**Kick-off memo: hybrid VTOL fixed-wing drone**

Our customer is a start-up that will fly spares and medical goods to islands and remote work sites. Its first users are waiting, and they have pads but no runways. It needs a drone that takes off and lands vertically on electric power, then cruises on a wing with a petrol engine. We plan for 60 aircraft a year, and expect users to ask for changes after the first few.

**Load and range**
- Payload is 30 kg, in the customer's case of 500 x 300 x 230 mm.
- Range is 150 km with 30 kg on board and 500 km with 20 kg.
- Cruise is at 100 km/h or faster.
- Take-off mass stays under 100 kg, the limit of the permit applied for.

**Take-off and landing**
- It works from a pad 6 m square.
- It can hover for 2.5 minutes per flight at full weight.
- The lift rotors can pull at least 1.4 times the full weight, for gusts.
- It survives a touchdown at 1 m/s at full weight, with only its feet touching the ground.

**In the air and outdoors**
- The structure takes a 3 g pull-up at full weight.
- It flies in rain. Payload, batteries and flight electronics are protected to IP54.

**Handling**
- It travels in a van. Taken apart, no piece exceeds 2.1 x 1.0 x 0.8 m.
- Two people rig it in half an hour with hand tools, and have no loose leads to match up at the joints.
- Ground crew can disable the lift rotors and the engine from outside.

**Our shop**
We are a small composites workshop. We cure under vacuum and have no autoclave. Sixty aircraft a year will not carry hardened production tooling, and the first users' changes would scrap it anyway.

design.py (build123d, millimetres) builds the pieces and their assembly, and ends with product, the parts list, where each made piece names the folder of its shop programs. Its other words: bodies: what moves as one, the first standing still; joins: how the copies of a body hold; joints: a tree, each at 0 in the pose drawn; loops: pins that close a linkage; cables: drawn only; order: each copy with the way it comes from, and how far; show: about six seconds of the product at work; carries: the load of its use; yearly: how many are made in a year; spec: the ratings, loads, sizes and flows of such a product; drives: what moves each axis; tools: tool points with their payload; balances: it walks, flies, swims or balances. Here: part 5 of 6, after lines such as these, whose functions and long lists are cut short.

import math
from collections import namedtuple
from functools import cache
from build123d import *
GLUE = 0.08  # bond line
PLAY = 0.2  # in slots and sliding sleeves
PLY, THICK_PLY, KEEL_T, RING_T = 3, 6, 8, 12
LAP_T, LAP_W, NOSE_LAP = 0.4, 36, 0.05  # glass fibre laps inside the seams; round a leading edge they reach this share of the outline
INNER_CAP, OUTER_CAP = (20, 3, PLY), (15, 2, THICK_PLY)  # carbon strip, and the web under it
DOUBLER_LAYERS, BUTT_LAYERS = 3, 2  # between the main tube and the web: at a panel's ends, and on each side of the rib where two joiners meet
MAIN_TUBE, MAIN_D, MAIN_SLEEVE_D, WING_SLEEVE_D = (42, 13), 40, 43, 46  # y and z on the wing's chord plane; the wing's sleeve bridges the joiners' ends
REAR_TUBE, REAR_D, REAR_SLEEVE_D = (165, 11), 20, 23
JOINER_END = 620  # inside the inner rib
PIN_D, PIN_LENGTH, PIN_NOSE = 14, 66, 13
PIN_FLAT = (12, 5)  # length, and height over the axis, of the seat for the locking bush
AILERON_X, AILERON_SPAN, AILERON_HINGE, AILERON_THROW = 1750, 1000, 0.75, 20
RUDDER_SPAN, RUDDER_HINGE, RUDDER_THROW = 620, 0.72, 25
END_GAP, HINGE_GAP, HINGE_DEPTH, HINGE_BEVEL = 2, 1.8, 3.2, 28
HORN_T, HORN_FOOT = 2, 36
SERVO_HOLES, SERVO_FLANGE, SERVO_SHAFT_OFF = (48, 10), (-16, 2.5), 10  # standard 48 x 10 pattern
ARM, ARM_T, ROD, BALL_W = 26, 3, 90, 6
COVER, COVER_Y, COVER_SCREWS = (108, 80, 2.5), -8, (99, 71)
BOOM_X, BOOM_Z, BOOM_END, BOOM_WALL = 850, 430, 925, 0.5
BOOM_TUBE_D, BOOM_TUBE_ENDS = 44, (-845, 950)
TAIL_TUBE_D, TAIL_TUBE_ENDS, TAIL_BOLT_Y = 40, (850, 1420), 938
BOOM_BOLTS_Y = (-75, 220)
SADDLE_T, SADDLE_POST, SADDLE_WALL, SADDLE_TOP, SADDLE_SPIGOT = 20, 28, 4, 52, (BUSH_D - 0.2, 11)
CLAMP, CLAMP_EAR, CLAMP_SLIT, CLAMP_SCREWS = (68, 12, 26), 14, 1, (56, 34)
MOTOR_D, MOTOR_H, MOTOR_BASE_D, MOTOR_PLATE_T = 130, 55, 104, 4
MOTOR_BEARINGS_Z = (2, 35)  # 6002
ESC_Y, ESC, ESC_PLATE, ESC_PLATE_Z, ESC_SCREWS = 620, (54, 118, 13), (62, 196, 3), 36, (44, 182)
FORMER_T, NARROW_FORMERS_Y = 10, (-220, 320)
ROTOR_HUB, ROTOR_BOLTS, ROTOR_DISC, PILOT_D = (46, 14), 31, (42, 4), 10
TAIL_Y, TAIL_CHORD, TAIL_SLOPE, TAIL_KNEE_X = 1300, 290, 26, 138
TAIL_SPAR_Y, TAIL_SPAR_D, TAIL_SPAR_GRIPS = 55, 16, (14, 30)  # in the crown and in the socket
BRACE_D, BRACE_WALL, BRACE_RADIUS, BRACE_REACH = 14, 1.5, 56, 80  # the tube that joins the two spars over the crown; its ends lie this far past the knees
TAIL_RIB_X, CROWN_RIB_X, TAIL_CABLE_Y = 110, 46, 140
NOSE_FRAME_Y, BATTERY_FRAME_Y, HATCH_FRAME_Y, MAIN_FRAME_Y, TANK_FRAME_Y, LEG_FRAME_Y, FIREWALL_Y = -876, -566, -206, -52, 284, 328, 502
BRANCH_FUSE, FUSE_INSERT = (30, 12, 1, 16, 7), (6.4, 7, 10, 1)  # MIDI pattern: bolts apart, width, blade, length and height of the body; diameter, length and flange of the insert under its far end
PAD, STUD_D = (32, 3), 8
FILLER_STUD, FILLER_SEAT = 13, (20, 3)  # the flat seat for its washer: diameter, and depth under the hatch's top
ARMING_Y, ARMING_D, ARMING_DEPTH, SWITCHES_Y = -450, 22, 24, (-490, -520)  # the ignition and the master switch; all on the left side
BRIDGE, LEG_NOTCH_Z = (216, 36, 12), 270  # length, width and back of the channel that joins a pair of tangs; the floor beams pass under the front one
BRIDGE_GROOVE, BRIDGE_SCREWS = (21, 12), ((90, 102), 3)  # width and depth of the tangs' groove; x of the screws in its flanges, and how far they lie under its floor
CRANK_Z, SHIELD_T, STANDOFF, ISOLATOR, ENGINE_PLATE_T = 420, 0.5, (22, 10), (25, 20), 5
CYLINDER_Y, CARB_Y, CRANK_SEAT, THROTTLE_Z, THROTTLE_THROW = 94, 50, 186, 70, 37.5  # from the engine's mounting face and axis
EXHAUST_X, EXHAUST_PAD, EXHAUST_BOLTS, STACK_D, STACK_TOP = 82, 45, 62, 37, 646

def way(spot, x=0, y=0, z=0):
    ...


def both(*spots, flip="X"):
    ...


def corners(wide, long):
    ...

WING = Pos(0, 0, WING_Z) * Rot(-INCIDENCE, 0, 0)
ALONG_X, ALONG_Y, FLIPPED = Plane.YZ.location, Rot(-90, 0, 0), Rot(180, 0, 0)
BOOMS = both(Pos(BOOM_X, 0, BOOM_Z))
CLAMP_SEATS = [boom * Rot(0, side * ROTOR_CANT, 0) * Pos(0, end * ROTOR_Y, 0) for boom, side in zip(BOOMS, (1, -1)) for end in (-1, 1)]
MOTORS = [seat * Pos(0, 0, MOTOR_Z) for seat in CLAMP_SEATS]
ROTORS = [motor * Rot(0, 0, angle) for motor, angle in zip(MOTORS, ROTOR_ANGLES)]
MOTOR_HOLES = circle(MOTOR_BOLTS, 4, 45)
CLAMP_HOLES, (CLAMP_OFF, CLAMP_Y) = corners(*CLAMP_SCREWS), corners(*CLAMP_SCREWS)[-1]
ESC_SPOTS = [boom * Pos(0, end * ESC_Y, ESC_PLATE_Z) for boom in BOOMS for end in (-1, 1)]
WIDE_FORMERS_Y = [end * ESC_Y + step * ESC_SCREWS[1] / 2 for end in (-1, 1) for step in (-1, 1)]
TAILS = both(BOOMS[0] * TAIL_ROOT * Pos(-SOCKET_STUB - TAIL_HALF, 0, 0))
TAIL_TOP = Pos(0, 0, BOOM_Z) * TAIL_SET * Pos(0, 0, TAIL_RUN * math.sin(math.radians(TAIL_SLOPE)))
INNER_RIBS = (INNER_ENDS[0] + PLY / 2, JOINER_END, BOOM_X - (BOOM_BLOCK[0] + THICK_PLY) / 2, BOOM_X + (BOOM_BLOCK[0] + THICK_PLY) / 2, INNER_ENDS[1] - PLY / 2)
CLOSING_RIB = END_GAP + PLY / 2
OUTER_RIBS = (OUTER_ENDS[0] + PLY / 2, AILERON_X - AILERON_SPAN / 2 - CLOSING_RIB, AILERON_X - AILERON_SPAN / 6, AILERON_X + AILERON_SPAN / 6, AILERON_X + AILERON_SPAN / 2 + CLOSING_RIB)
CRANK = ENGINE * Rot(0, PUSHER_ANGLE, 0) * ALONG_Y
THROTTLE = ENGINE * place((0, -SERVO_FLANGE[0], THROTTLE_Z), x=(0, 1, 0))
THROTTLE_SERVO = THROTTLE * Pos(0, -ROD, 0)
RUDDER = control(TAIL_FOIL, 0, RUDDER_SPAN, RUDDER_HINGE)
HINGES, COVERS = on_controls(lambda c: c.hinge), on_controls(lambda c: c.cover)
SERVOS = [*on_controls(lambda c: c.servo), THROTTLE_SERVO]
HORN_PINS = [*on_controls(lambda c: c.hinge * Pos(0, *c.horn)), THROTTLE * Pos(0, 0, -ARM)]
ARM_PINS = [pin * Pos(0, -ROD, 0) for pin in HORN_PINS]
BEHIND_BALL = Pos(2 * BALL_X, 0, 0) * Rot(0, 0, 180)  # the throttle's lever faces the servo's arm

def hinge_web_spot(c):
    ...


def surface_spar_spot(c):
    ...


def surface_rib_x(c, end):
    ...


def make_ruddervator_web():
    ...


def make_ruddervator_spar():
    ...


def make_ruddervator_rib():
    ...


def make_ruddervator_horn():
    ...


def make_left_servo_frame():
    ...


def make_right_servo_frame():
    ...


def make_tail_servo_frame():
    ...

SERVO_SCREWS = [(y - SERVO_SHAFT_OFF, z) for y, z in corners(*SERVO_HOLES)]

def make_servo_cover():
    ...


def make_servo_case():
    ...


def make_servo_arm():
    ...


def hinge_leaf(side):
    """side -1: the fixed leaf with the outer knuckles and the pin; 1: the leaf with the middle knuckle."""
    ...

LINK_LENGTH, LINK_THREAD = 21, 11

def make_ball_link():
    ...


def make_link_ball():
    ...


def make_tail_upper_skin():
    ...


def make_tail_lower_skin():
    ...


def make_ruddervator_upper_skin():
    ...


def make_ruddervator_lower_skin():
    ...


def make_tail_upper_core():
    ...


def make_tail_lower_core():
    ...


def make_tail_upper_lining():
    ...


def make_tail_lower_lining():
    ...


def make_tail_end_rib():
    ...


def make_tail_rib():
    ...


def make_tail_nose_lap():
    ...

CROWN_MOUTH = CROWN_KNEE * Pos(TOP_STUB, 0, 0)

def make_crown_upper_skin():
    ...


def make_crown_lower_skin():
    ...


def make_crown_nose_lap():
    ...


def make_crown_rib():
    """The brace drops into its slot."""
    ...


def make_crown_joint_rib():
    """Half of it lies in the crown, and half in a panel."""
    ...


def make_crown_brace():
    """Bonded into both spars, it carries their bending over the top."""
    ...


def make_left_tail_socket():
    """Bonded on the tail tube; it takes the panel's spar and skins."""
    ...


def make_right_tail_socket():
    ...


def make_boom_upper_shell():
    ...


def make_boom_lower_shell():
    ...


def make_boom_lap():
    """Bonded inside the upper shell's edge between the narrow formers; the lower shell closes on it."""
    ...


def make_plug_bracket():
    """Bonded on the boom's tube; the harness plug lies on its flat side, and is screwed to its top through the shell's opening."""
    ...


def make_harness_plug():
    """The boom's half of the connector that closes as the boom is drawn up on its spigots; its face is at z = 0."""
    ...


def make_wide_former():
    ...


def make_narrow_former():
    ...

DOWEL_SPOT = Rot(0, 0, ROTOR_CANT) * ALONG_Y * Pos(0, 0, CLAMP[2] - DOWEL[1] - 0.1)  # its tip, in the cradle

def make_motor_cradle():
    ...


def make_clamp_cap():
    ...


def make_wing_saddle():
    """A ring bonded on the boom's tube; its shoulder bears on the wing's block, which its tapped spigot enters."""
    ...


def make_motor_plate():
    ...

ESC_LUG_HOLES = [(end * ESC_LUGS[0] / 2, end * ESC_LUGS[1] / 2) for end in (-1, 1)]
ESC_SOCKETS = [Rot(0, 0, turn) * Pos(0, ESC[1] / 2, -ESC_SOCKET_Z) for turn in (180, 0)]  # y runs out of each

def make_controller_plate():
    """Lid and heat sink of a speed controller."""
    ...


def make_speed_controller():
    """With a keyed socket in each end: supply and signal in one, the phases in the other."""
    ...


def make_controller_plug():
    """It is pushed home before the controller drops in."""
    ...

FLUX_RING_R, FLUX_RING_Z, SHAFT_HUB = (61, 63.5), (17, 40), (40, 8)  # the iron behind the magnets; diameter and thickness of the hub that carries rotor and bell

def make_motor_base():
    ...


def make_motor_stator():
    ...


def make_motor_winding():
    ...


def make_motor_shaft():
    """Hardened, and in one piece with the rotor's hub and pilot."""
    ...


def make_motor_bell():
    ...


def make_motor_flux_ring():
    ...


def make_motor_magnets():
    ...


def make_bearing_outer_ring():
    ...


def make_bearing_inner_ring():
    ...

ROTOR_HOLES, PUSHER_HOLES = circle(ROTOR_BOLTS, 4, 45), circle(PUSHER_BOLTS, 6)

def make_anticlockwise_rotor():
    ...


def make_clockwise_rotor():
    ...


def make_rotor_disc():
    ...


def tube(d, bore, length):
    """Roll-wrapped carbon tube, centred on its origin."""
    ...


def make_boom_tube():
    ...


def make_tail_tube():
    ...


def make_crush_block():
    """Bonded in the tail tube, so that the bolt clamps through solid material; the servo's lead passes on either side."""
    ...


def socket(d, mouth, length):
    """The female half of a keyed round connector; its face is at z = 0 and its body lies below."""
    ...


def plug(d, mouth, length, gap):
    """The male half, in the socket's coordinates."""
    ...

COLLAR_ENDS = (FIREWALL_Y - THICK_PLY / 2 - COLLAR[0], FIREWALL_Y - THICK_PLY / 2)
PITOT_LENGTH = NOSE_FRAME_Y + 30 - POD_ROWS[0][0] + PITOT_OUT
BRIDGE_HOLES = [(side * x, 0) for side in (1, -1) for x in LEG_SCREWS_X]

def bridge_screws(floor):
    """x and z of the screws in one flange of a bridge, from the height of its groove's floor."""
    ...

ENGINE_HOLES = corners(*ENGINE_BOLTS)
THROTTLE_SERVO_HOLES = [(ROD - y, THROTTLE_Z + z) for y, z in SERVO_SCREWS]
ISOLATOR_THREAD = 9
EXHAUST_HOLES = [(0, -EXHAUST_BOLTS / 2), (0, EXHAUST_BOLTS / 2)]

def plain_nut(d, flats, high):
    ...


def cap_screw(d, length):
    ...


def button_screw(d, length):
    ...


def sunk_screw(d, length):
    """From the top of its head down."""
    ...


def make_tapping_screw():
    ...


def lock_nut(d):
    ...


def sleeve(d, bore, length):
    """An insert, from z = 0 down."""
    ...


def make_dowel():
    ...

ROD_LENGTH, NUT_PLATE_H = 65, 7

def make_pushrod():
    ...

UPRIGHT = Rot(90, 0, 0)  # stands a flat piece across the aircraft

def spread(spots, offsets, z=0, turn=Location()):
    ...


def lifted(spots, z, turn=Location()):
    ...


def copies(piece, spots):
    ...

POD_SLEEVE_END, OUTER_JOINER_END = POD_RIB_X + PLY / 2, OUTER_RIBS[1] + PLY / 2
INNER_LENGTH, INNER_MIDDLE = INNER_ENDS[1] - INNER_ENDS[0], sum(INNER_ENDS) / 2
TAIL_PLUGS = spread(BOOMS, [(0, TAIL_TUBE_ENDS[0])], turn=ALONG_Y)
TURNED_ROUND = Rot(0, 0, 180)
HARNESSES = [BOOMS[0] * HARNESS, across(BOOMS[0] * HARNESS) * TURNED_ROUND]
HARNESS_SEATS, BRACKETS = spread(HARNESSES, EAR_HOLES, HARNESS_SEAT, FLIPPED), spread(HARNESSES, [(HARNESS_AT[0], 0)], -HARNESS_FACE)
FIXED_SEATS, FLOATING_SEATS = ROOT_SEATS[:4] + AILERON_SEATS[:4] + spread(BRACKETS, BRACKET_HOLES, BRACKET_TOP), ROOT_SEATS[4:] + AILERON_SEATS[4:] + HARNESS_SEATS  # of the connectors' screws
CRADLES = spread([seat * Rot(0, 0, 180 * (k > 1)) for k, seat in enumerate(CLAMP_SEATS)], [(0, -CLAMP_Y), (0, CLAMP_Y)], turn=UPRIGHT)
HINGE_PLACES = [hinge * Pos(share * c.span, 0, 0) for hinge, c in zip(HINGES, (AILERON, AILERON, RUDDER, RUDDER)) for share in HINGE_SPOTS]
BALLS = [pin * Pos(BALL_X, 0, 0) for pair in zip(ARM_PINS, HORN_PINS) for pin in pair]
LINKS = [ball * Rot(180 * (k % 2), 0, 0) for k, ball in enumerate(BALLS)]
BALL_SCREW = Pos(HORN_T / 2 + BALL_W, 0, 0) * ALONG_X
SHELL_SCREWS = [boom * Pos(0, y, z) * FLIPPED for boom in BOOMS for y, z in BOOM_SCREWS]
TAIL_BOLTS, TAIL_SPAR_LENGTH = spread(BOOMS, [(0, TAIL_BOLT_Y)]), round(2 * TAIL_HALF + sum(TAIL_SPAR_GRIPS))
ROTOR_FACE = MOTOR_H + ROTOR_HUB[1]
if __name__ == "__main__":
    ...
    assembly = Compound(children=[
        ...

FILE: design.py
        *copies(hinge_leaf(-1), HINGE_PLACES),  # Fixed hinge leaf
        *copies(hinge_leaf(1), lifted(HINGE_PLACES, 0, Rot(HINGE_BEVEL, 0, 0))),  # Moving hinge leaf
        COVERS[0] * make_left_servo_frame(),  # Left servo frame-1
        COVERS[1] * make_right_servo_frame(),  # Right servo frame-1
        *copies(make_tail_servo_frame(), COVERS[2:]),  # Tail servo frame
        *copies(make_servo_cover(), COVERS),  # Servo cover
        *copies(make_tapping_screw(), spread(COVERS, corners(*COVER_SCREWS), 0, FLIPPED)),  # Cover screw
        *copies(make_servo_case(), SERVOS),  # Servo
        *copies(make_servo_arm(), lifted(ARM_PINS, ARM)),  # Servo arm
        *copies(make_tapping_screw(), spread(lifted(SERVOS[:4], 0, ALONG_X), SERVO_SCREWS, sum(SERVO_FLANGE))),  # Servo screw
        *copies(cap_screw(3, 8), spread([THROTTLE_SERVO * ALONG_X], SERVO_SCREWS, sum(SERVO_FLANGE))),  # Throttle servo screw
        *copies(make_link_ball(), BALLS),  # Link ball
        *copies(make_ball_link(), LINKS),  # Ball link
        *copies(plain_nut(3, 5.5, 2.4), spread(LINKS, [(0, LINK_LENGTH)], turn=ALONG_Y * Rot(0, 0, 30))),  # Rod nut
        *copies(make_pushrod(), spread(BALLS[::2], [(0, (ROD + ROD_LENGTH) / 2)], turn=ALONG_Y)),  # Pushrod
        *copies(cap_screw(3, 10), lifted([*ARM_PINS, HORN_PINS[4] * BEHIND_BALL], 0, BALL_SCREW)),  # Arm screw
        *copies(cap_screw(3, 16), lifted(HORN_PINS[:4], 0, BALL_SCREW)),  # Horn screw
        *copies(lock_nut(3), spread(HORN_PINS[:4], [(-HORN_T / 2, 0)], turn=Rot(0, -90, 0))),  # Horn nut

        *copies(make_boom_tube(), BOOMS),  # Boom tube
        *copies(make_boom_upper_shell(), BOOMS),  # Boom upper shell
        *copies(make_boom_lower_shell(), BOOMS),  # Boom lower shell
        *copies(make_boom_lap(), [boom * Pos(0, sum(NARROW_FORMERS_Y) / 2, 0) * turn for boom in BOOMS for turn in (Location(), TURNED_ROUND)]),  # Boom lap
        *copies(make_plug_bracket(), BRACKETS),  # Plug bracket
        *copies(make_harness_plug(), HARNESSES),  # Harness plug
        *copies(make_wide_former(), spread(BOOMS, [(0, y) for y in WIDE_FORMERS_Y])),  # Wide former
        *copies(make_narrow_former(), spread(BOOMS, [(0, y) for y in NARROW_FORMERS_Y])),  # Narrow former
        *copies(make_wing_saddle(), spread(BOOMS, [(0, y) for y in BOOM_BOLTS_Y], turn=UPRIGHT)),  # Wing saddle
        *copies(sleeve(4, 3, 4), lifted(SHELL_SCREWS, -BOOM_WALL - PLAY)),  # Shell insert
        *copies(button_screw(3, 6), SHELL_SCREWS),  # Shell screw
        *copies(sleeve(4, 3, 4), spread(ESC_SPOTS, corners(*ESC_SCREWS))),  # Plate insert
        *copies(make_controller_plate(), lifted(ESC_SPOTS, ESC_PLATE[2] / 2)),  # Controller plate
        *copies(button_screw(3, 8), spread(ESC_SPOTS, corners(*ESC_SCREWS), ESC_PLATE[2])),  # Plate screw
        *copies(make_speed_controller(), ESC_SPOTS),  # Speed controller
        *copies(make_controller_plug(), [spot * mouth for spot in ESC_SPOTS for mouth in ESC_SOCKETS]),  # Controller plug
        *copies(button_screw(3, 5), spread(ESC_SPOTS, ESC_LUG_HOLES, -2, FLIPPED)),  # Controller screw
        *copies(socket(TAIL_TUBE_D, 18, 16), TAIL_PLUGS),  # Boom socket
        *copies(make_motor_cradle(), CRADLES),  # Motor cradle
        *copies(make_dowel(), lifted(CRADLES, 0, DOWEL_SPOT)),  # Cradle dowel
        *copies(make_clamp_cap(), spread(CLAMP_SEATS, [(0, -CLAMP_Y), (0, CLAMP_Y)], turn=UPRIGHT)),  # Clamp cap
        *copies(make_motor_plate(), lifted(MOTORS, -MOTOR_PLATE_T / 2)),  # Motor plate
        *copies(cap_screw(4, 25), spread(CLAMP_SEATS, CLAMP_HOLES, -CLAMP_EAR, FLIPPED)),  # Clamp screw
        *copies(sunk_screw(4, 14), spread(MOTORS, CLAMP_HOLES, -0.02)),  # Cradle screw
        *copies(cap_screw(5, 12), spread(MOTORS, MOTOR_HOLES, -MOTOR_PLATE_T, FLIPPED)),  # Motor screw
        *copies(make_motor_base(), MOTORS),  # Motor base
        *copies(make_motor_stator(), MOTORS),  # Motor stator
        *copies(make_motor_winding(), MOTORS),  # Motor winding
        *copies(make_bearing_outer_ring(), [motor * Pos(0, 0, z) for motor in MOTORS for z in MOTOR_BEARINGS_Z]),  # Bearing outer ring
        *copies(make_bearing_inner_ring(), [motor * Pos(0, 0, z) for motor in MOTORS for z in MOTOR_BEARINGS_Z]),  # Bearing inner ring
        *copies(make_motor_shaft(), ROTORS),  # Motor shaft
        *copies(make_motor_bell(), ROTORS),  # Motor bell
        *copies(make_motor_flux_ring(), ROTORS),  # Motor flux ring
        *copies(make_motor_magnets(), ROTORS),  # Motor magnets
        *copies(make_clockwise_rotor(), lifted([ROTORS[0], ROTORS[3]], MOTOR_H)),  # Clockwise rotor
        *copies(make_anticlockwise_rotor(), lifted(ROTORS[1:3], MOTOR_H)),  # Anticlockwise rotor
        *copies(make_rotor_disc(), lifted(ROTORS, ROTOR_FACE)),  # Rotor disc
        *copies(cap_screw(4, 25), spread(ROTORS, ROTOR_HOLES, ROTOR_FACE + ROTOR_DISC[1])),  # Rotor screw

        *copies(make_tail_tube(), BOOMS),  # Tail tube
        *copies(plug(TAIL_TUBE_D - 3.1, 18, 12, 0), TAIL_PLUGS),  # Tail plug
        *copies(make_crush_block(), lifted(TAIL_BOLTS, 0, UPRIGHT)),  # Crush block
        *copies(cap_screw(5, 55), lifted(TAIL_BOLTS, BOOM_TUBE_D / 2)),  # Tail bolt
        *copies(lock_nut(5), lifted(TAIL_BOLTS, -BOOM_TUBE_D / 2, FLIPPED)),  # Tail nut
        BOOMS[0] * make_left_tail_socket(),  # Left tail socket-1
        BOOMS[1] * make_right_tail_socket(),  # Right tail socket-1
        TAIL_TOP * make_crown_upper_skin(),  # Crown upper skin-1
        TAIL_TOP * make_crown_lower_skin(),  # Crown lower skin-1
        TAIL_TOP * make_crown_nose_lap(),  # Crown nose lap-1
        TAIL_TOP * Pos(0, TAIL_SPAR_Y, 0) * make_crown_brace(),  # Crown brace-1
        *copies(make_crown_rib(), both(TAIL_TOP * Pos(CROWN_RIB_X, 0, 0) * ALONG_X, flip="Z")),  # Crown rib
        *copies(make_crown_joint_rib(), both(TAIL_TOP * CROWN_MOUTH * ALONG_X, flip="Z")),  # Crown joint rib
        *copies(make_tail_upper_skin(), TAILS),  # Tail upper skin
        *copies(make_tail_lower_skin(), TAILS),  # Tail lower skin
        *copies(make_tail_upper_core(), TAILS),  # Tail upper core
        *copies(make_tail_lower_core(), TAILS),  # Tail lower core
        *copies(make_tail_upper_lining(), TAILS),  # Tail upper lining
        *copies(make_tail_lower_lining(), TAILS),  # Tail lower lining
        *copies(make_tail_nose_lap(), TAILS),  # Tail nose lap
        *copies(tube(TAIL_SPAR_D, BRACE_D + PLAY, TAIL_SPAR_LENGTH), both(TAILS[0] * Pos((TAIL_SPAR_GRIPS[1] - TAIL_SPAR_GRIPS[0]) / 2, TAIL_SPAR_Y, 0) * ALONG_X, flip="Z")),  # Tail spar
        *copies(make_tail_rib(), spread(TAILS, [(-TAIL_RIB_X, 0), (TAIL_RIB_X, 0)], turn=ALONG_X)),  # Tail rib
        *copies(make_tail_end_rib(), spread(TAILS, [(end * (RUDDER_SPAN / 2 + CLOSING_RIB), 0) for end in (-1, 1)], turn=ALONG_X)),  # Tail end rib
        *copies(make_ruddervator_web(), lifted(TAILS, 0, hinge_web_spot(RUDDER))),  # Ruddervator web
        *copies(make_ruddervator_upper_skin(), TAILS),  # Ruddervator upper skin
        *copies(make_ruddervator_lower_skin(), TAILS),  # Ruddervator lower skin
        *copies(make_ruddervator_spar(), lifted(TAILS, 0, surface_spar_spot(RUDDER))),  # Ruddervator spar
        *copies(make_ruddervator_rib(), spread(TAILS, [(surface_rib_x(RUDDER, end), 0) for end in (-1, 1)], turn=ALONG_X)),  # Ruddervator rib
        *copies(make_ruddervator_horn(), lifted(HINGES[2:], 0, ALONG_X)),  # Ruddervator horn
    ])


# ---------------------------------------------------------------- the product

def named(piece, *numbers):
    return [f"{piece}-{n}" for n in numbers or (1,)]


def batch(piece, k, count):
    """The k-th set of `count` copies."""
    return named(piece, *range(k * count + 1, (k + 1) * count + 1))


def firsts(*pieces):
    return [f"{piece}-1" for piece in pieces]


def made(material, finish, *pieces, **more):
    return {piece: {"folder": piece.lower().replace(" ", "_"), "material": material, "finish": finish, **more} for piece in pieces}


def bought(name, finish, material, grams, **more):
    return {"bought": name, "finish": finish, "material": material, "grams": grams, **more}


def standard(name, *pieces, finish="blackened steel"):
    return {piece: {"bought": name, "finish": finish} for piece in pieces}


def tapped(d, *runs):
    return [{"male": False, "d": d, "pitch": {3: 0.5, 4: 0.7, 5: 0.8, 6: 1}[d], "from": list(a), "to": list(b)} for a, b in runs]


def carbon_tube(d, bore, length, ground=False):
    name = f"roll-wrapped carbon fibre tube {d} x {bore:g}{', ground to h9' * ground}, {length:.0f} long, ends chamfered"
    return bought(name, CARBON, "carbon fibre", round(1.55e-3 * math.pi / 4 * (d * d - bore * bore) * length))


def glass_tape(wide, length):
    return bought(f"glass fibre tape {wide} x {LAP_T}, {length:.0f} long, laid in epoxy", "#dfe3d2 plastic", "glass fibre", round(1.7e-3 * wide * LAP_T * length))


def carbon_strip(ribs, cap):
    length = ribs[-1] - ribs[0] - PLY - 1
    return bought(f"pultruded carbon fibre strip {cap[0]} x {cap[1]}, {length:.0f} long", CARBON, "carbon fibre", round(1.55e-3 * cap[0] * cap[1] * length))


WHITE, BLACK, CARBON, GREY_NYLON = "#eef1ee paint", "#161618 paint", "#1e1e20 plastic", "#55575a plastic"
SIDES, ALLOY, LAMINATE = ("Left", "Right"), "aluminium 6061-T6", "fabric"
FACES = ("upper", "lower")
SANDWICHES = (*(f"{side} {panel}" for side in SIDES for panel in ("inner", "outer")), "Tail")
PLAIN_SKINS = (*(f"{side} aileron" for side in SIDES), "Ruddervator", "Crown")
LIPS = (*(f"{side} {end} hatch lip" for side in SIDES for end in ("front", "rear")), "Service hatch lip")
LIFT_MOTOR = "brushless outrunner motor 130 x 55, 14S, 110 KV, 15 milliohm, 10 kW for 30 s, N42SH magnets, two 6002-2RS bearings"
TWIN = "170 cc two-stroke flat twin engine, 13 kW at 7500 rpm, with diaphragm carburettor, 24 V starter and 200 W alternator"
SERVO_NAME = "sealed digital servo 40 x 20, 8 to 32 V, 5 N m, 2.5 A at stall on 22 V, steel gears 300:1, with keyed socket and aluminium arm"
HINGE_NAME, LINK_NAME = "pinned control surface hinge 30 x 24", "M3 ball link with aluminium housing"
# The flanged connectors are unscrewed from outside. Their crimp contacts release from the front, and the cores lie loose in the wing, so that a core can be drawn out and a new one in.
ROOT_CONNECTOR = "sealed keyed round connector with flanges, floating plug and front-release contacts, 4 x 200 A and 12 pins 10 A"
SERVO_CONNECTOR, TAIL_CONNECTOR = "keyed round connector with flanges, floating plug and front-release contacts, 4 pins 10 A", "keyed in-tube connector, 4 pins 10 A"
CONTROLLER = "potted sensorless speed controller 14S 200 A, with keyed sockets and their two plugs"
HARNESS_CONNECTOR = "blind-mating connector with side entries, floating socket and front-release contacts, 4 x 200 A and 8 pins 10 A"
ARMING = "two-pole arming plug and socket 60 V 5 A, M22 x 1.5 body"
LIFT_BATTERY = "lithium polymer pack 14S 24 Ah 51.8 V 45 C, with protection board, thermistor and two angled 500 A plugs of different sizes"
SYSTEMS_BATTERY = "lithium polymer pack 6S 10 Ah 22.2 V, with protection board, thermistor and keyed plug"

pieces = {
    **made(LAMINATE, WHITE, "Left pod shell", "Right pod shell", "Main hatch", "Service hatch", "Boom upper shell", "Boom lower shell", *(f"{panel} {face} skin" for panel in SANDWICHES + PLAIN_SKINS for face in FACES)),
    **made(LAMINATE, CARBON, "Left root pocket", "Right root pocket", *(f"{panel} {face} lining" for panel in SANDWICHES for face in FACES)),
    **made("foam", "white foam", *(f"{panel} {face} core" for panel in SANDWICHES for face in FACES)),
    # All wood is sealed with fuel-proof epoxy varnish on faces and edges, but for its bond lands
    **made("plywood", "plywood", "Nose frame", "Battery frame", "Hatch frame", "Main frame", "Tank frame", "Leg frame", "Firewall", "Board panel", "Bar panel", "Battery tray", "Battery cleat", "Payload floor", "Payload gate", "Avionics shelf", "Shelf rail", "Power deck", "Floor beam", "Battery beam", "Keel", "Pod rib",
           "Inner web", "Root rib", "Inner rib", "Inboard boom rib", "Outboard boom rib", "Inner joint rib", "Outer web", "Outer joint rib", "Joiner rib", "Joint doubler", "Joiner doubler", "Inboard servo rib", "Outboard servo rib", "Tip rib",
           "Root doubler", "Butt doubler", "Inner rear stiffener", "Outer rear stiffener", "Fore leg web", "Aft leg web", "Crown rib", "Crown joint rib",
           "Aileron web", "Aileron spar", "Aileron root rib", "Aileron middle rib", "Aileron tip rib", "Tail rib", "Tail end rib", "Ruddervator web", "Ruddervator spar", "Ruddervator rib"),
    **made("beech", "beech", "Pin block"),
    **made("PA12", WHITE, "Left wing tip", "Right wing tip", "Left tail socket", "Right tail socket", "Servo cover", "Nose pad", "Deck pad"),
    **made("PA12", GREY_NYLON, *LIPS, "Left servo frame", "Right servo frame", "Tail servo frame", "Wide former", "Narrow former", "Crush block", "Plug bracket", "Root mount", "Aileron mount", "Harness mount", "Firewall collar", "Bar holder", "Board tray", "Filler seat"),
    **made("phenolic laminate", CARBON, "Aileron horn", "Ruddervator horn", "Bar cover", "Board cover"),
    **made("PA6", "#e6e0c8 plastic", "Tank"),
    **made("rubber", "#c9ccc9 rubber", "Sole"),
    **made("foam", "black foam", "Tank pad", "Autopilot pad"),
    **made("aluminium 5052-H32", "aluminium", "Heat shield"),
    **made("aluminium 7075-T6", "#d5d8d5 paint", "Front leg", "Rear leg"),
    **made("aluminium 7075-T6", "aluminium", "Wing pin", threads=tapped(6, ((0, -PIN_D / 2, PIN_NOSE), (0, PIN_FLAT[1], PIN_NOSE)))),
    **made(ALLOY, "black anodised aluminium", "Short bush", "Long bush", "Rear bush", "Boom block", "Rotor disc", "Motor plate", "Clamp cap"),
    **made(ALLOY, "black anodised aluminium", "Motor cradle", threads=tapped(4, *(((x, CLAMP[2], 0), (x, CLAMP_SLIT / 2, 0)) for x in (-CLAMP_OFF, CLAMP_OFF)))),
    **made(ALLOY, "aluminium", "Pusher disc", "Crown brace"),
    **made(ALLOY, "aluminium", "Engine standoff", threads=tapped(6, ((0, 0, 0), (0, 0, STANDOFF[1])))),

    **made("aluminium 7075-T6", "aluminium", "Leg bridge", threads=tapped(6, *(((x, y, 0), (x, y, BRIDGE[2])) for x, y in BRIDGE_HOLES))
           + tapped(4, *(((x, end * (BRIDGE[1] - GLUE) / 2, z), (x, end * BRIDGE_GROOVE[0] / 2, z)) for x, z in bridge_screws(0) for end in (-1, 1)))),
    **made(ALLOY, "aluminium", "Wing saddle", threads=tapped(6, ((0, SADDLE_TOP, 0), (0, BOOM_TUBE_D / 2, 0)))),
    **made(ALLOY, "aluminium", "Engine plate", threads=tapped(3, *(((x, y, -ENGINE_PLATE_T / 2), (x, y, ENGINE_PLATE_T / 2)) for x, y in THROTTLE_SERVO_HOLES))),
    **made(ALLOY, WHITE, "Controller plate", threads=tapped(3, *(((x, y, -ESC_PLATE[2] / 2), (x, y, ESC_PLATE[2] / 2)) for x, y in ESC_LUG_HOLES))),
    **made("copper", "tin", "Bus bar"),
    **made("FR4", "green", "Power board"),

    "Pod main sleeve": carbon_tube(MAIN_SLEEVE_D, MAIN_D + PLAY, 2 * POD_SLEEVE_END), "Pod rear sleeve": carbon_tube(REAR_SLEEVE_D, REAR_D + PLAY, 2 * POD_SLEEVE_END),
    "Wing main sleeve": carbon_tube(WING_SLEEVE_D, MAIN_D + PLAY, INNER_LENGTH), "Wing rear sleeve": carbon_tube(REAR_SLEEVE_D, REAR_D + PLAY, INNER_LENGTH),
    "Main joiner": carbon_tube(MAIN_D, MAIN_D - 6, 2 * JOINER_END - 1, True), "Rear joiner": carbon_tube(REAR_D, REAR_D - 4, 2 * JOINER_END - 1, True),
    "Outer main joiner": carbon_tube(MAIN_D, MAIN_D - 4, OUTER_JOINER_END - JOINER_END, True), "Outer rear joiner": carbon_tube(REAR_D, REAR_D - 3, OUTER_JOINER_END - JOINER_END, True),
    "Boom tube": carbon_tube(BOOM_TUBE_D, TAIL_TUBE_D + PLAY, BOOM_TUBE_ENDS[1] - BOOM_TUBE_ENDS[0]), "Tail tube": carbon_tube(TAIL_TUBE_D, TAIL_TUBE_D - 3, TAIL_TUBE_ENDS[1] - TAIL_TUBE_ENDS[0], True),
    "Tail spar": carbon_tube(TAIL_SPAR_D, BRACE_D + PLAY, TAIL_SPAR_LENGTH),
    "Inner spar cap": carbon_strip(INNER_RIBS, INNER_CAP), "Outer spar cap": carbon_strip(OUTER_RIBS, OUTER_CAP),
    **{f"{side} {panel} nose lap": glass_tape(50, ribs[-1] - ribs[0] - 2 * PLY) for side in SIDES for panel, ribs in (("inner", INNER_RIBS), ("outer", OUTER_RIBS))},
    "Tail nose lap": glass_tape(30, RUDDER_SPAN), "Crown nose lap": glass_tape(30, 2 * (TAIL_KNEE_X - RING_T)), "Boom lap": glass_tape(16, NARROW_FORMERS_Y[1] - NARROW_FORMERS_Y[0] - 2 * FORMER_T),
    "Belly lap": glass_tape(LAP_W, COLLAR_ENDS[0] - NOSE_FRAME_Y), "Spine lap": glass_tape(LAP_W, COLLAR_ENDS[0] - LEG_FRAME_Y - KEEL_T),

    "Motor base": bought(LIFT_MOTOR, BLACK, ALLOY, 210, threads=tapped(5, *(((x, y, 0), (x, y, 10)) for x, y in MOTOR_HOLES))),
    "Motor stator": bought(LIFT_MOTOR, "steel", "electrical steel M270-35A", 440), "Motor winding": bought(LIFT_MOTOR, "copper", "copper", 310),
    "Motor shaft": bought(LIFT_MOTOR, BLACK, "stainless steel 420", 155, threads=tapped(4, *(((x, y, MOTOR_H), (x, y, MOTOR_H - SHAFT_HUB[1])) for x, y in ROTOR_HOLES))),
    "Motor bell": bought(LIFT_MOTOR, BLACK, ALLOY, 185), "Motor flux ring": bought(LIFT_MOTOR, "nickel", "mild steel S235", 175),
    "Motor magnets": bought(LIFT_MOTOR, "nickel", "steel C45", 140),
    "Bearing outer ring": bought(LIFT_MOTOR, "steel", "bearing steel 100Cr6", 15), "Bearing inner ring": bought(LIFT_MOTOR, "steel", "bearing steel 100Cr6", 15),
    "Speed controller": bought(CONTROLLER, BLACK, ALLOY, 190), "Controller plug": bought(CONTROLLER, "black plastic", "PA6-GF30", 12),
    "Clockwise rotor": bought("carbon propeller 38 x 14 inch, clockwise", "#58595b plastic", "carbon fibre", 240),
    "Anticlockwise rotor": bought("carbon propeller 38 x 14 inch, anticlockwise", "#58595b plastic", "carbon fibre", 240),

    "Engine": bought(TWIN, "aluminium", "aluminium A356", 3150, threads=tapped(6, *(((x, 0, z), (x, 12, z)) for x, z in ENGINE_HOLES))
                     + tapped(5, *(((x, CYLINDER_Y + y, EXHAUST_PAD), (x, CYLINDER_Y + y, EXHAUST_PAD - 14)) for x in (-EXHAUST_X, EXHAUST_X) for _, y in EXHAUST_HOLES))),
    "Crankshaft": bought(TWIN, "steel", "alloy steel 42CrMo4", 1200, threads=tapped(5, *(((x, y, CRANK_SEAT), (x, y, CRANK_SEAT - 18)) for x, y in PUSHER_HOLES))),
    "Starter motor": bought(TWIN, BLACK, "mild steel S235", 420), "Plug cap": bought(TWIN, "#3a3a3c paint", "stainless steel 304", 30), "Air filter": bought(TWIN, "#3a3a3c paint", ALLOY, 45),
    "Alternator": bought(TWIN, "copper", "electrical steel M270-35A", 260),
    "Throttle lever": bought(TWIN, "brass", "brass C360", 15, threads=tapped(3, ((HORN_T / 2, 0, -ARM), (HORN_T / 2 - ARM_T, 0, -ARM)))),
    "Muffler": bought("upright muffler for an 85 cc cylinder, with gasket", "aluminium", ALLOY, 130, inside="black paint"),
    "Ignition box": bought("twin capacitor discharge ignition 6 to 14.4 V 1.2 A, with speed output", "aluminium", ALLOY, 170),
    "Starter controller": bought("starter relay 24 V 40 A and 6S charge regulator 8 A in one potted case", BLACK, ALLOY, 140),
    "Isolator": bought("silicone bobbin mount 25 x 20, M6 female both ends", "black rubber", "silicone", 24,
                       threads=tapped(6, ((0, 0, 0), (0, 0, ISOLATOR_THREAD)), ((0, 0, ISOLATOR[1]), (0, 0, ISOLATOR[1] - ISOLATOR_THREAD)))),
    "Pusher propeller": bought("laminated beech pusher propeller 29 x 12 inch", "#a8683f paint", "beech", 260),

    "Servo": bought(SERVO_NAME, "aluminium", ALLOY, 72),
    "Servo arm": bought(SERVO_NAME, "aluminium", ALLOY, 8, threads=tapped(3, ((HORN_T / 2, 0, -ARM), (HORN_T / 2 - ARM_T, 0, -ARM)))),
    "Ball link": bought(LINK_NAME, "black anodised aluminium", ALLOY, 2, threads=tapped(3, ((0, LINK_LENGTH, 0), (0, LINK_LENGTH - LINK_THREAD, 0)))), "Link ball": bought(LINK_NAME, "brass", "brass C360", 1),
    "Fixed hinge leaf": bought(HINGE_NAME, "stainless steel", "stainless steel 304", 4), "Moving hinge leaf": bought(HINGE_NAME, "stainless steel", "stainless steel 304", 3),

    "Lift battery": bought(LIFT_BATTERY, "#23405e plastic", "PVC", 7260), "Lift battery plug": bought(LIFT_BATTERY, "#c0281e plastic", "PA6-GF30", 36),
    "Lift battery minus plug": bought(LIFT_BATTERY, "black plastic", "PA6-GF30", 30),
    "Systems battery": bought(SYSTEMS_BATTERY, "#23405e plastic", "PVC", 1338), "Systems battery plug": bought(SYSTEMS_BATTERY, "#c9a227 plastic", "PA6-GF30", 12),
    "Lift fuse": bought("bolt-down fuse 70 V 500 A in a lidded holder", "black plastic", "PA6-GF30", 110),
    "Branch fuse": bought("MIDI bolt-down fuse 70 V 125 A, M5", "black plastic", "PA6-GF30", 6),
    "Fuse insert": bought("flanged heat-set insert M5 x 7", "brass", "brass C360", 1.5, threads=tapped(5, ((0, 0, 0), (0, 0, -FUSE_INSERT[1])))),
    "Lift switch": bought("solid-state main switch 60 V 500 A, 1000 A for 30 s, with precharge, voltage and current sensor and 5.3 V 3 A supply", BLACK, ALLOY, 210),
    "Systems fuse": bought("bolt-down fuse 32 V 30 A in a lidded holder", "black plastic", "PA6-GF30", 35),
    "Starter fuse": bought("bolt-down fuse 32 V 40 A in a lidded holder", "black plastic", "PA6-GF30", 35),
    "Main hatch seal": bought("soft closed-cell EPDM foam tape, 3 thick, self-adhesive, for the main hatch", "black foam", "foam", 6),
    "Service hatch seal": bought("soft closed-cell EPDM foam tape, 3 thick, self-adhesive, for the service hatch", "black foam", "foam", 2),
    "Battery strap": bought("hook-and-loop webbing strap 25 wide", "black fabric", "fabric", 14, flexible=True),
    "Tank strap": bought("buckled webbing strap 25 wide", "black fabric", "fabric", 30, flexible=True),
    "Payload strap": bought("buckled webbing strap 25 wide, 2.5 kN", "black fabric", "fabric", 35, flexible=True),
    **{f"{frame} frame edging": bought(f"closed-cell NBR foam tape 8 x 5, self-adhesive, for the {frame.lower()} frame", "black foam", "foam", 3) for frame in ("Tank", "Leg")},
    "Autopilot": bought("autopilot 5 V 3 W with two inertial units and 14 outputs", "#d8641e paint", ALLOY, 90),
    "Telemetry radio": bought("telemetry and control radio 900 MHz, 5 V 6 W", BLACK, ALLOY, 95),
    "Satellite receiver": bought("dual-antenna RTK satellite receiver with compass, 5 V 2 W", BLACK, ALLOY, 60),
    "Airspeed sensor": bought("differential pressure airspeed sensor 5 V", "black plastic", "ABS", 8),
    "Pitot tube": bought(f"pitot tube 6 x {PITOT_LENGTH}, with a 3 mm barb", "aluminium", ALLOY, 13),
    "Static port": bought("flush static port with a 3 mm barb", WHITE, ALLOY, 1), "Static tee": bought("hose tee with three 3 mm barbs", "white plastic", "PA6", 1),
    "Helical antenna": bought("helical satellite antenna 27 x 54", "black plastic", "ASA", 22),
    "Rod antenna": bought("rod antenna 900 MHz, 208 long", "black plastic", "ASA", 30),
    "Fuel filler": bought("fuel filler valve with cap, M8 x 0.75 stud and 5 mm hose barb", BLACK, ALLOY, 25, threads=[{"male": True, "d": STUD_D, "pitch": 0.75, "from": [0, 0, 0], "to": [0, 0, -FILLER_STUD]}]),
    "Fuel sender": bought("sealed capacitive fuel level sender 5 V, push-in, 185 long", "aluminium", ALLOY, 30),
    "Tank fitting": bought("push-in tank fitting with two 5 mm hose barbs", "brass", "brass C360", 10),
    "Tank vent": bought("push-in tank vent fitting with one 5 mm hose barb", "brass", "brass C360", 8),
    "Tank bush": bought("fuel tank bush for a 13 hole in a 2 wall, NBR", "black rubber", "rubber NBR", 1),
    "Clunk line": bought("NBR fuel hose 5 x 8 with a weighted felt filter", "black rubber", "rubber NBR", 30, flexible=True),
    "Grommet": bought("rubber grommet, bore 17, for a 22 hole in a 6.5 wall", "black rubber", "rubber NBR", 2),
    "Pocket grommet": bought("rubber grommet, bore 17, for a 22 hole in a 0.5 wall", "black rubber", "rubber NBR", 1),
    "Cable lug": bought("crimp lug M5 for 8 AWG", "tin", "copper", 9), "Main lug": bought("two-hole crimp lug M5 for 1/0 AWG", "tin", "copper", 38),
    "Harness socket": bought(HARNESS_CONNECTOR, "black plastic", "PA6-GF30", 44), "Harness plug": bought(HARNESS_CONNECTOR, "black plastic", "PA6-GF30", 44),
    "Root socket": bought(ROOT_CONNECTOR, "#c9a227 plastic", "PA6-GF30", 48), "Root plug": bought(ROOT_CONNECTOR, "#c9a227 plastic", "PA6-GF30", 44),
    "Aileron socket": bought(SERVO_CONNECTOR, "black plastic", "PA6-GF30", 7), "Aileron plug": bought(SERVO_CONNECTOR, "black plastic", "PA6-GF30", 7),
    **{f"{half} bush": bought(unit, "stainless steel", "stainless steel 303", 0.3) for half, unit in (("Root plug", ROOT_CONNECTOR), ("Aileron plug", SERVO_CONNECTOR), ("Harness socket", HARNESS_CONNECTOR))},
    "Boom socket": bought(TAIL_CONNECTOR, "black plastic", "PA6-GF30", 14), "Tail plug": bought(TAIL_CONNECTOR, "black plastic", "PA6-GF30", 14),
    "Arming socket": bought(ARMING, "black plastic", "PA6-GF30", 14, threads=[{"male": True, "d": ARMING_D, "pitch": 1.5, "from": [0, 0, 0], "to": [0, 0, -ARMING_DEPTH]}]),
    "Arming plug": bought(ARMING, "#c0281e plastic", "PA6-GF30", 8),
    "Arming nut": bought("panel nut M22 x 1.5", "black plastic", "PA6-GF30", 3, threads=[{"male": False, "d": ARMING_D, "pitch": 1.5, "from": [0, 0, 0], "to": [0, 0, -5]}]),
    **{f"{use} switch": bought("sealed locking toggle switch 28 V 5 A, M6 x 0.75 bush", "nickel", "brass C360", 6, threads=[{"male": True, "d": 6, "pitch": 0.75, "from": [0, 0, 0], "to": [0, 0, 8]}]) for use in ("Ignition", "Master")},
    **{f"{use} nut plate": bought("bonded self-locking nut plate M4", "stainless steel", "stainless steel 304", 2, threads=tapped(4, ((0, 0, 0), (0, 0, -NUT_PLATE_H)))) for use in ("Hatch", "Shelf", "Box", "Fuse", "Gate")},

    # Every screw that has no lock nut or nut plate is set with threadlocker, which the joins don't name
    # The others stand two pitches or more out of their locking end.
    **standard("ISO7380 M4x16", "Hatch screw", finish="stainless steel"), **standard("ISO7380 M4x20", "Shelf screw", "Fuse screw", finish="stainless steel"), **standard("ISO7380 M3x8", "Plate screw", "Bar screw", "Connector screw"), **standard("ISO7380 M3x6", "Shell screw", "Board screw", finish="stainless steel"),
    **standard("ISO7380 M3x5", "Controller screw", finish="stainless steel"), **standard("TAPPING 2.9x9.5", "Cover screw", "Servo screw", finish="stainless steel"),
    **standard("ISO4762 M3x8", "Throttle servo screw"), **standard("ISO4762 M3x10", "Arm screw"), **standard("ISO4762 M3x16", "Horn screw"),
    **standard("ISO4762 M4x20", "Box screw"), **standard("ISO4762 M4x25", "Rotor screw", "Clamp screw", "Gate screw"), **standard("ISO10642 M4x14", "Cradle screw"),
    **standard("ISO4762 M5x10", "Lug screw", finish="stainless steel"), **standard("ISO4762 M5x12", "Motor screw", finish="stainless steel"), **standard("ISO4762 M5x16", "Muffler screw"),
    **standard("ISO4762 M5x8", "Branch fuse screw", finish="stainless steel"), **standard("ISO4762 M5x45", "Pusher screw"), **standard("ISO4762 M5x55", "Tail bolt"),
    **standard("ISO4762 M6x12", "Isolator screw"), **standard("ISO4762 M6x16", "Engine screw"), **standard("ISO4762 M6x25", "Firewall screw", "Leg screw"), **standard("ISO4762 M6x35", "Wing screw", "Rear boom screw"), **standard("ISO4762 M6x55", "Boom screw"),
    **standard("ISO4762 M4x16", "Bridge screw", finish="stainless steel"), **standard("ISO7089 M4", "Bridge washer", finish="stainless steel"),
    **standard("ISO4032 M3", "Rod nut", finish="stainless steel"), **standard("ISO10511 M3", "Horn nut", finish="zinc steel"), **standard("ISO7040 M5", "Tail nut", finish="zinc steel"),
    **standard("ISO7089 M6", "Firewall washer", finish="zinc steel"), **standard("ISO4035 M6x0.75", "Switch nut", finish="nickel"), **standard(f"ROD M3x{ROD_LENGTH}", "Pushrod", finish="stainless steel"),
    **standard("INSERT M3x4", "Board insert", "Shell insert", "Plate insert", "Bar insert", "Connector insert", finish="brass"), **standard("CLINCH M5", "Lug nut", finish="zinc steel"), **standard("DIN137 M5", "Lug washer", finish="stainless steel"),
    **standard("ISO4035 M8x0.75", "Filler nut", finish="stainless steel"), **standard("ISO7089 M8", "Filler washer", finish="stainless steel"), **standard("ISO2338 4x6", "Cradle dowel", finish="stainless steel"),
}

bodies, joints, loops, drives, joins = {"frame": firsts("Main frame")}, [], [], [], []


def join(how, one, *others):
    joins.extend([one, other, how] for other in others)


def hinge(name, on, spot, axis, turn=None):
    joints.append({"name": name, "type": "hinge", "on": on, "moves": name, "at": list(spot.position), "axis": list(axis), **({"range": [-turn, turn]} if turn else {})})


def put(names, towards=(0, 0, 1), travel=80):
    return {"put": [names] if isinstance(names, str) else names, "from": [round(v, 6) for v in towards], "travel": travel}


def first(name):
    return {"put": [name]}


def group(name, *steps):
    return {"group": name, "steps": list(steps)}


ABOVE, BELOW, AFT, AHEAD, LEFT, RIGHT = Vector(0, 0, 1), Vector(0, 0, -1), Vector(0, 1, 0), Vector(0, -1, 0), Vector(1, 0, 0), Vector(-1, 0, 0)
WING_UP = way(WING, z=1)
ROTOR_NAMES = ("left front rotor", "left rear rotor", "right front rotor", "right rear rotor")
ROTOR_BLADES, ROTOR_SENSES = ("Clockwise rotor-1", "Anticlockwise rotor-1", "Anticlockwise rotor-2", "Clockwise rotor-2"), (-1, 1, 1, -1)
CONTROL_NAMES = ("left aileron", "right aileron", "left ruddervator", "right ruddervator", "throttle")
MOTOR_FIXED = [[f"Motor {part}-{k + 1}" for part in ("base", "stator", "winding")] + batch("Bearing outer ring", k, 2) for k in range(4)]
MOTOR_MOVING = [[f"Motor {part}-{k + 1}" for part in ("shaft", "bell", "flux ring", "magnets")] + batch("Bearing inner ring", k, 2) for k in range(4)]
ENGINE_UNIT = firsts("Engine", "Crankshaft", "Starter motor", "Alternator", "Air filter", "Throttle lever") + named("Plug cap", 1, 2)

for k, name in enumerate(ROTOR_NAMES):
    bodies[name] = [*MOTOR_MOVING[k], ROTOR_BLADES[k], f"Rotor disc-{k + 1}", *batch("Rotor screw", k, 4)]
    hinge(name, "frame", MOTORS[k], way(MOTORS[k], z=ROTOR_SENSES[k]))
    drives.append({"joint": name, "by": [f"Motor stator-{k + 1}", f"Motor bell-{k + 1}"], "rated": 11, "peak": 17, "speed": 27600})  # 0.087 N m per A at 130 and 200 A; at full throttle 4600 rpm and 1.6 times the take-off weight

bodies["pusher"] = firsts("Crankshaft", "Pusher propeller", "Pusher disc") + batch("Pusher screw", 0, 6)
hinge("pusher", "frame", CRANK, AHEAD)
drives.append({"joint": "pusher", "by": firsts("Engine", "Crankshaft"), "rated": 15, "peak": 17, "speed": 45000})  # direct drive; 13 kW at 7500 rpm


def skin_copies(panel, number=1, part="skin"):
    """A panel's upper and lower skin, core or lining."""
    return [f"{panel} {face} {part}-{number}" for face in FACES]


def surface_parts(k):
    """Spar, ribs, horn and skins of the k-th surface."""
    if k < 2:
        return [*(f"Aileron {part}-{k + 1}" for part in ("spar", "root rib", "middle rib", "tip rib", "horn")), *skin_copies(f"{SIDES[k]} aileron")]
    return [f"Ruddervator spar-{k - 1}", *batch("Ruddervator rib", k - 2, 2), f"Ruddervator horn-{k - 1}", *skin_copies("Ruddervator", k - 1)]


def lined(skin_copy, out):
    """Lays up a sandwich, and puts it in place from its outer side."""
    core_copy, lining_copy = (skin_copy.replace("skin", part) for part in ("core", "lining"))
    join("glue", core_copy, skin_copy, lining_copy)
    join("glue", skin_copy, lining_copy)
    return [group(skin_copy.lower(), first(skin_copy), put(core_copy, -out), put(lining_copy, -out)), put(f"@{skin_copy.lower()}", out)]


def connector_half(k):
    """The k-th half that is screwed down: its inserts, its screws, and the way out of its mount."""
    return batch("Connector insert", k, 2), batch("Connector screw", k, 2), way((FIXED_SEATS + FLOATING_SEATS)[2 * k], z=1)


def with_inserts(mount, k):
    inserts, _, out = connector_half(k)
    join("press", mount, *inserts)
    return group(mount.lower(), first(mount), put(inserts, out, 10))


def screw_in(k, *half):
    _, screws, out = connector_half(k)
    return [put(list(half), out, 50), put(screws, out, 12)]


ROOT_SOCKET_K, AILERON_SOCKET_K, HARNESS_PLUG_K, ROOT_PLUG_K, AILERON_PLUG_K, HARNESS_SOCKET_K = range(0, 12, 2)  # the left one; the right one is the next


for k, (name, throw) in enumerate(zip(CONTROL_NAMES, (AILERON_THROW, AILERON_THROW, RUDDER_THROW, RUDDER_THROW, THROTTLE_THROW))):
    pivot, arm, rod = [*HINGES, THROTTLE][k], f"{name} servo", f"{name} rod"
    axis, gearing = way(pivot, x=1), (HORN_PINS[k].position - pivot.position).length / ARM
    carried = [*surface_parts(k), *batch("Moving hinge leaf", k, 3), f"Horn screw-{k + 1}", f"Horn nut-{k + 1}"] if k < 4 else ["Throttle lever-1", "Arm screw-6"]
    bodies[name] = [*carried, f"Link ball-{2 * k + 2}"]
    bodies[arm] = [f"Servo arm-{k + 1}", f"Arm screw-{k + 1}", f"Link ball-{2 * k + 1}"]
    bodies[rod] = [f"Pushrod-{k + 1}", *batch("Ball link", k, 2), *batch("Rod nut", k, 2)]
    hinge(name, "frame", pivot, axis, throw)
    hinge(arm, "frame", SERVOS[k], axis)
    hinge(rod, arm, BALLS[2 * k], axis)  # both ends are ball links that work in one plane
    loops.append({"between": [rod, name], "at": list(BALLS[2 * k + 1].position), "axis": list(axis)})
    drives.append({"joint": name, "by": [f"Servo-{k + 1}", f"Servo arm-{k + 1}"], "rated": round(2 * gearing, 1), "peak": round(5 * gearing, 1), "speed": round(350 / gearing)})


def link_steps(k):
    """The rod with its two ball links and their lock nuts, screwed to the servo's arm and to the horn or lever."""
    side, along = way(ARM_PINS[k], x=1), way(ARM_PINS[k], y=1)
    ends = [put(names, along * end, 20) for n, end in ((2 * k + 1, -1), (2 * k + 2, 1)) for names in (f"Rod nut-{n}", [f"Ball link-{n}", f"Link ball-{n}"])]
    far_end = [put(f"Horn screw-{k + 1}", side, 14), put(f"Horn nut-{k + 1}", -side, 10)] if k < 4 else [put("Arm screw-6", -side, 30)]
    comes_from = side if k < 4 else way(THROTTLE, y=-1)
    return [group(f"{CONTROL_NAMES[k]} link", first(f"Pushrod-{k + 1}"), *ends), put(f"@{CONTROL_NAMES[k]} link", comes_from, 15 if k < 4 else ROD + 15), put(f"Arm screw-{k + 1}", side, 14), *far_end]


def surface_steps(k, web, up):
    """Hinges, surface, servo and linkage of the k-th control surface."""
    name, (spar, *ribs, horn_copy, upper, lower), aft = CONTROL_NAMES[k], surface_parts(k), way(HINGES[k], y=1)
    fixed, moving = batch("Fixed hinge leaf", k, 3), batch("Moving hinge leaf", k, 3)
    join("glue", spar, *ribs, horn_copy, *moving, upper, lower)
    join("glue", upper, lower)
    join("glue", web, *fixed)
    for rib in ribs:
        join("glue", rib, lower, upper)
    behind = way(HINGES[k], y=1, z=-0.12)
    return [group(name, first(spar), put([*ribs, horn_copy], aft), put(lower, -up), put(upper, up)),
            *(put(list(pair), aft, 30) for pair in zip(fixed, moving)), put(f"@{name}", behind, 140),
            group(f"{name} servo", first(f"Servo cover-{k + 1}"), put([f"Servo-{k + 1}", f"Servo arm-{k + 1}"], way(COVERS[k], z=1)), put(batch("Servo screw", k, 4), way(COVERS[k], x=1), 12)),
            put(f"@{name} servo", way(COVERS[k], z=-1)), put(batch("Cover screw", k, 4), way(COVERS[k], z=-1), 15), *link_steps(k)]


def wing_copy(piece, s):
    return f"{piece}-{s + 1}"


def pin_block(s, k):
    """0 to 2: the root's two locks and the outer one; 3 to 5: the blocks that hold their pins."""
    return f"Pin block-{6 * s + k + 1}"


def spar_steps(s, panel, end_ribs, ribs, cored, stacks, tube_copy):
    """Web, ribs, caps, doublers, stiffener and nose lap of a wing panel, and their bonds to its two skins; cored: those that lie on the linings; stacks: (rib, the doublers on it)."""
    web, caps, out = wing_copy(f"{panel} web", s), batch(f"{panel} spar cap", s, 2), (LEFT, RIGHT)[s]
    skins, lap = skin_copies(f"{SIDES[s]} {panel.lower()}"), f"{SIDES[s]} {panel.lower()} nose lap-1"
    stiffener_copy = wing_copy(f"{panel} rear stiffener", s)
    join("glue", web, *end_ribs, *ribs, *caps)
    join("glue", *skins)
    for skin_copy, lining_copy, cap in zip(skins, skin_copies(f"{SIDES[s]} {panel.lower()}", part="lining"), caps):
        join("glue", lining_copy, cap, *cored)
        join("glue", skin_copy, lap, *(piece for piece in (*end_ribs, *ribs, stiffener_copy) if piece not in cored))
    for rib, stack in stacks:
        for before, sheet in zip((rib, *stack), stack):
            join("glue", sheet, before, tube_copy)
    for rib in (end_ribs[0], ribs[0]):
        join("glue", rib, stiffener_copy)
    layers = ([stack[k] for _, stack in stacks if k < len(stack)] for k in range(DOUBLER_LAYERS))
    return [first(web), put(ribs, -WING_UP), put(end_ribs[0], -out), put(end_ribs[1], out), put(caps[0], WING_UP), put(caps[1], -WING_UP),
            *(put(sheets, way(WING, y=1)) for sheets in layers), put(stiffener_copy, WING_UP)], skins, lap


def inner_wing(s):
    out = (LEFT, RIGHT)[s]
    root, middle, inboard, outboard, joint = (wing_copy(piece, s) for piece in ("Root rib", "Inner rib", "Inboard boom rib", "Outboard boom rib", "Inner joint rib"))
    sleeves, blocks, pins = [wing_copy("Wing main sleeve", s), wing_copy("Wing rear sleeve", s)], batch("Boom block", s, 2), batch("Wing pin", s, 3)[:2]
    stacks = [(root, batch("Root doubler", s, DOUBLER_LAYERS)), *((middle, batch("Butt doubler", 2 * s + k, BUTT_LAYERS)) for k in (0, 1))]
    spar, (upper, lower), lap = spar_steps(s, "Inner", [root, joint], [middle, inboard, outboard], [middle, wing_copy("Inner rear stiffener", s)], stacks, sleeves[0])
    bushes, anchors, harness = [wing_copy("Long bush", s), wing_copy("Rear bush", s)], [pin_block(s, 3), pin_block(s, 4)], wing_copy("Harness mount", s)
    root_mount, joint_mount = wing_copy("Root mount", s + 2), wing_copy("Aileron mount", s)
    join("glue", wing_copy("Inner web", s), stacks[0][1][-1], stacks[2][1][-1])  # the epoxy also fills the wedge between the web and the other layers
    for sleeve_copy in sleeves:
        join("glue", sleeve_copy, root, middle, inboard, outboard, joint)
    for block, bush, anchor, pin in zip(blocks, bushes, anchors, pins):
        join("glue", block, inboard, outboard, bush)
        join("glue", anchor, root, pin)
    join("glue", root, root_mount)
    join("glue", inboard, harness, wing_copy("Inner rear stiffener", s))
    join("glue", joint, pin_block(s, 2), joint_mount)
    return group(f"{SIDES[s].lower()} inner wing", *spar, put(sleeves, -out, 720), put([*blocks, *anchors, pin_block(s, 2)], WING_UP), put(bushes), put(pins, -out),
                 with_inserts(root_mount, ROOT_PLUG_K + s), put(f"@{root_mount.lower()}", out, 20), with_inserts(joint_mount, AILERON_SOCKET_K + s), put(f"@{joint_mount.lower()}", -out, 20),
                 with_inserts(harness, HARNESS_SOCKET_K + s), put(f"@{harness.lower()}", BELOW, 40), *lined(lower, -WING_UP), put(lap, WING_UP), *lined(upper, WING_UP),
                 *screw_in(ROOT_PLUG_K + s, wing_copy("Root plug", s), *batch("Root plug bush", s, 2)), *screw_in(AILERON_SOCKET_K + s, wing_copy("Aileron socket", s)),
                 *screw_in(HARNESS_SOCKET_K + s, wing_copy("Harness socket", s), *batch("Harness socket bush", s, 2)))


def outer_wing(s):
    out, web, frame, tip = (LEFT, RIGHT)[s], wing_copy("Aileron web", s), f"{SIDES[s]} servo frame-1", f"{SIDES[s]} wing tip-1"
    joint, closing, inboard, outboard, last = (wing_copy(piece, s) for piece in ("Outer joint rib", "Joiner rib", "Inboard servo rib", "Outboard servo rib", "Tip rib"))
    joiners, pin = [wing_copy("Outer main joiner", s), wing_copy("Outer rear joiner", s)], f"Wing pin-{3 * s + 3}"
    mount = wing_copy("Aileron mount", s + 2)
    stacks = [(rib, batch(f"{piece} doubler", s, DOUBLER_LAYERS)) for rib, piece in ((joint, "Joint"), (closing, "Joiner"))]
    spar, (upper, lower), lap = spar_steps(s, "Outer", [joint, last], [closing, inboard, outboard], [closing, inboard, outboard], stacks, joiners[0])
    for joiner in joiners:
        join("glue", joiner, joint, closing)
    join("glue", wing_copy("Outer web", s), stacks[0][1][-1], stacks[1][1][0])
    join("glue", web, closing, inboard, outboard, last, upper, lower)
    join("glue", pin_block(s, 5), joint, pin)
    join("glue", joint, mount)
    join("glue", lower, frame, tip)
    join("glue", upper, tip)
    return group(f"{SIDES[s].lower()} outer wing", *spar, put(joiners, -out, 320), put([web, pin_block(s, 5)], WING_UP), put(pin, -out), with_inserts(mount, AILERON_PLUG_K + s), put(f"@{mount.lower()}", out, 20),
                 *lined(lower, -WING_UP), put([frame, tip, lap], WING_UP), *lined(upper, WING_UP),
                 *screw_in(AILERON_PLUG_K + s, wing_copy("Aileron plug", s), *batch("Aileron plug bush", s, 2)), *surface_steps(s, web, WING_UP))


def tail_panel(s):
    along, up = way(TAILS[s], x=1), way(TAILS[s], z=1)
    spar, web, frame, lap = (wing_copy(piece, s) for piece in ("Tail spar", "Ruddervator web", "Tail servo frame", "Tail nose lap"))
    upper, lower = skin_copies("Tail", s + 1)
    ribs, ends = batch("Tail rib", s, 2), batch("Tail end rib", s, 2)
    for rib in ribs + ends:
        join("glue", rib, spar, web, *skin_copies("Tail", s + 1, "lining" if rib in ribs else "skin"))
    join("glue", web, upper, lower)
    join("glue", spar, "Crown brace-1")
    join("glue", lower, frame, upper)
    join("glue", lap, lower, upper)
    for holder in (f"{SIDES[s]} tail socket-1", wing_copy("Crown joint rib", s)):
        join("glue", holder, spar, upper, lower)
    return group(f"{SIDES[s].lower()} tail panel", first(spar), put([ribs[0], ends[0]], -along, 300), put([ribs[1], ends[1]], along, 300), put(web, way(TAILS[s], y=1), 100),
                 *lined(lower, -up), put([frame, lap], up), *lined(upper, up), *surface_steps(s + 2, web, up))


def tail():
    (upper, lower), ribs, joint_ribs = skin_copies("Crown"), named("Crown rib", 1, 2), named("Crown joint rib", 1, 2)
    up = way(TAIL_TOP, z=1)
    join("glue", "Crown brace-1", *ribs)
    join("glue", upper, lower)
    for skin_copy in (upper, lower):
        join("glue", skin_copy, *ribs, *joint_ribs, "Crown nose lap-1")
    steps = [first(lower), put([*ribs, "Crown nose lap-1"], up), put("Crown brace-1", up), *(put(rib, way(TAILS[s], x=1 - 2 * s)) for s, rib in enumerate(joint_ribs)), put(upper, up)]
    for s, side in enumerate(SIDES):
        down, tube_copy = way(TAILS[s], x=1 - 2 * s), wing_copy("Tail tube", s)
        join("glue", tube_copy, f"{side} tail socket-1", wing_copy("Crush block", s), wing_copy("Tail plug", s))
        steps += [tail_panel(s), put(f"@{side.lower()} tail panel", down, BRACE_REACH), put(f"{side} tail socket-1", down, 50), put(tube_copy, AHEAD, 200),
                  put(wing_copy("Crush block", s), AHEAD, 110), put(wing_copy("Tail plug", s), AHEAD, 20)]
    return group("tail", *steps)
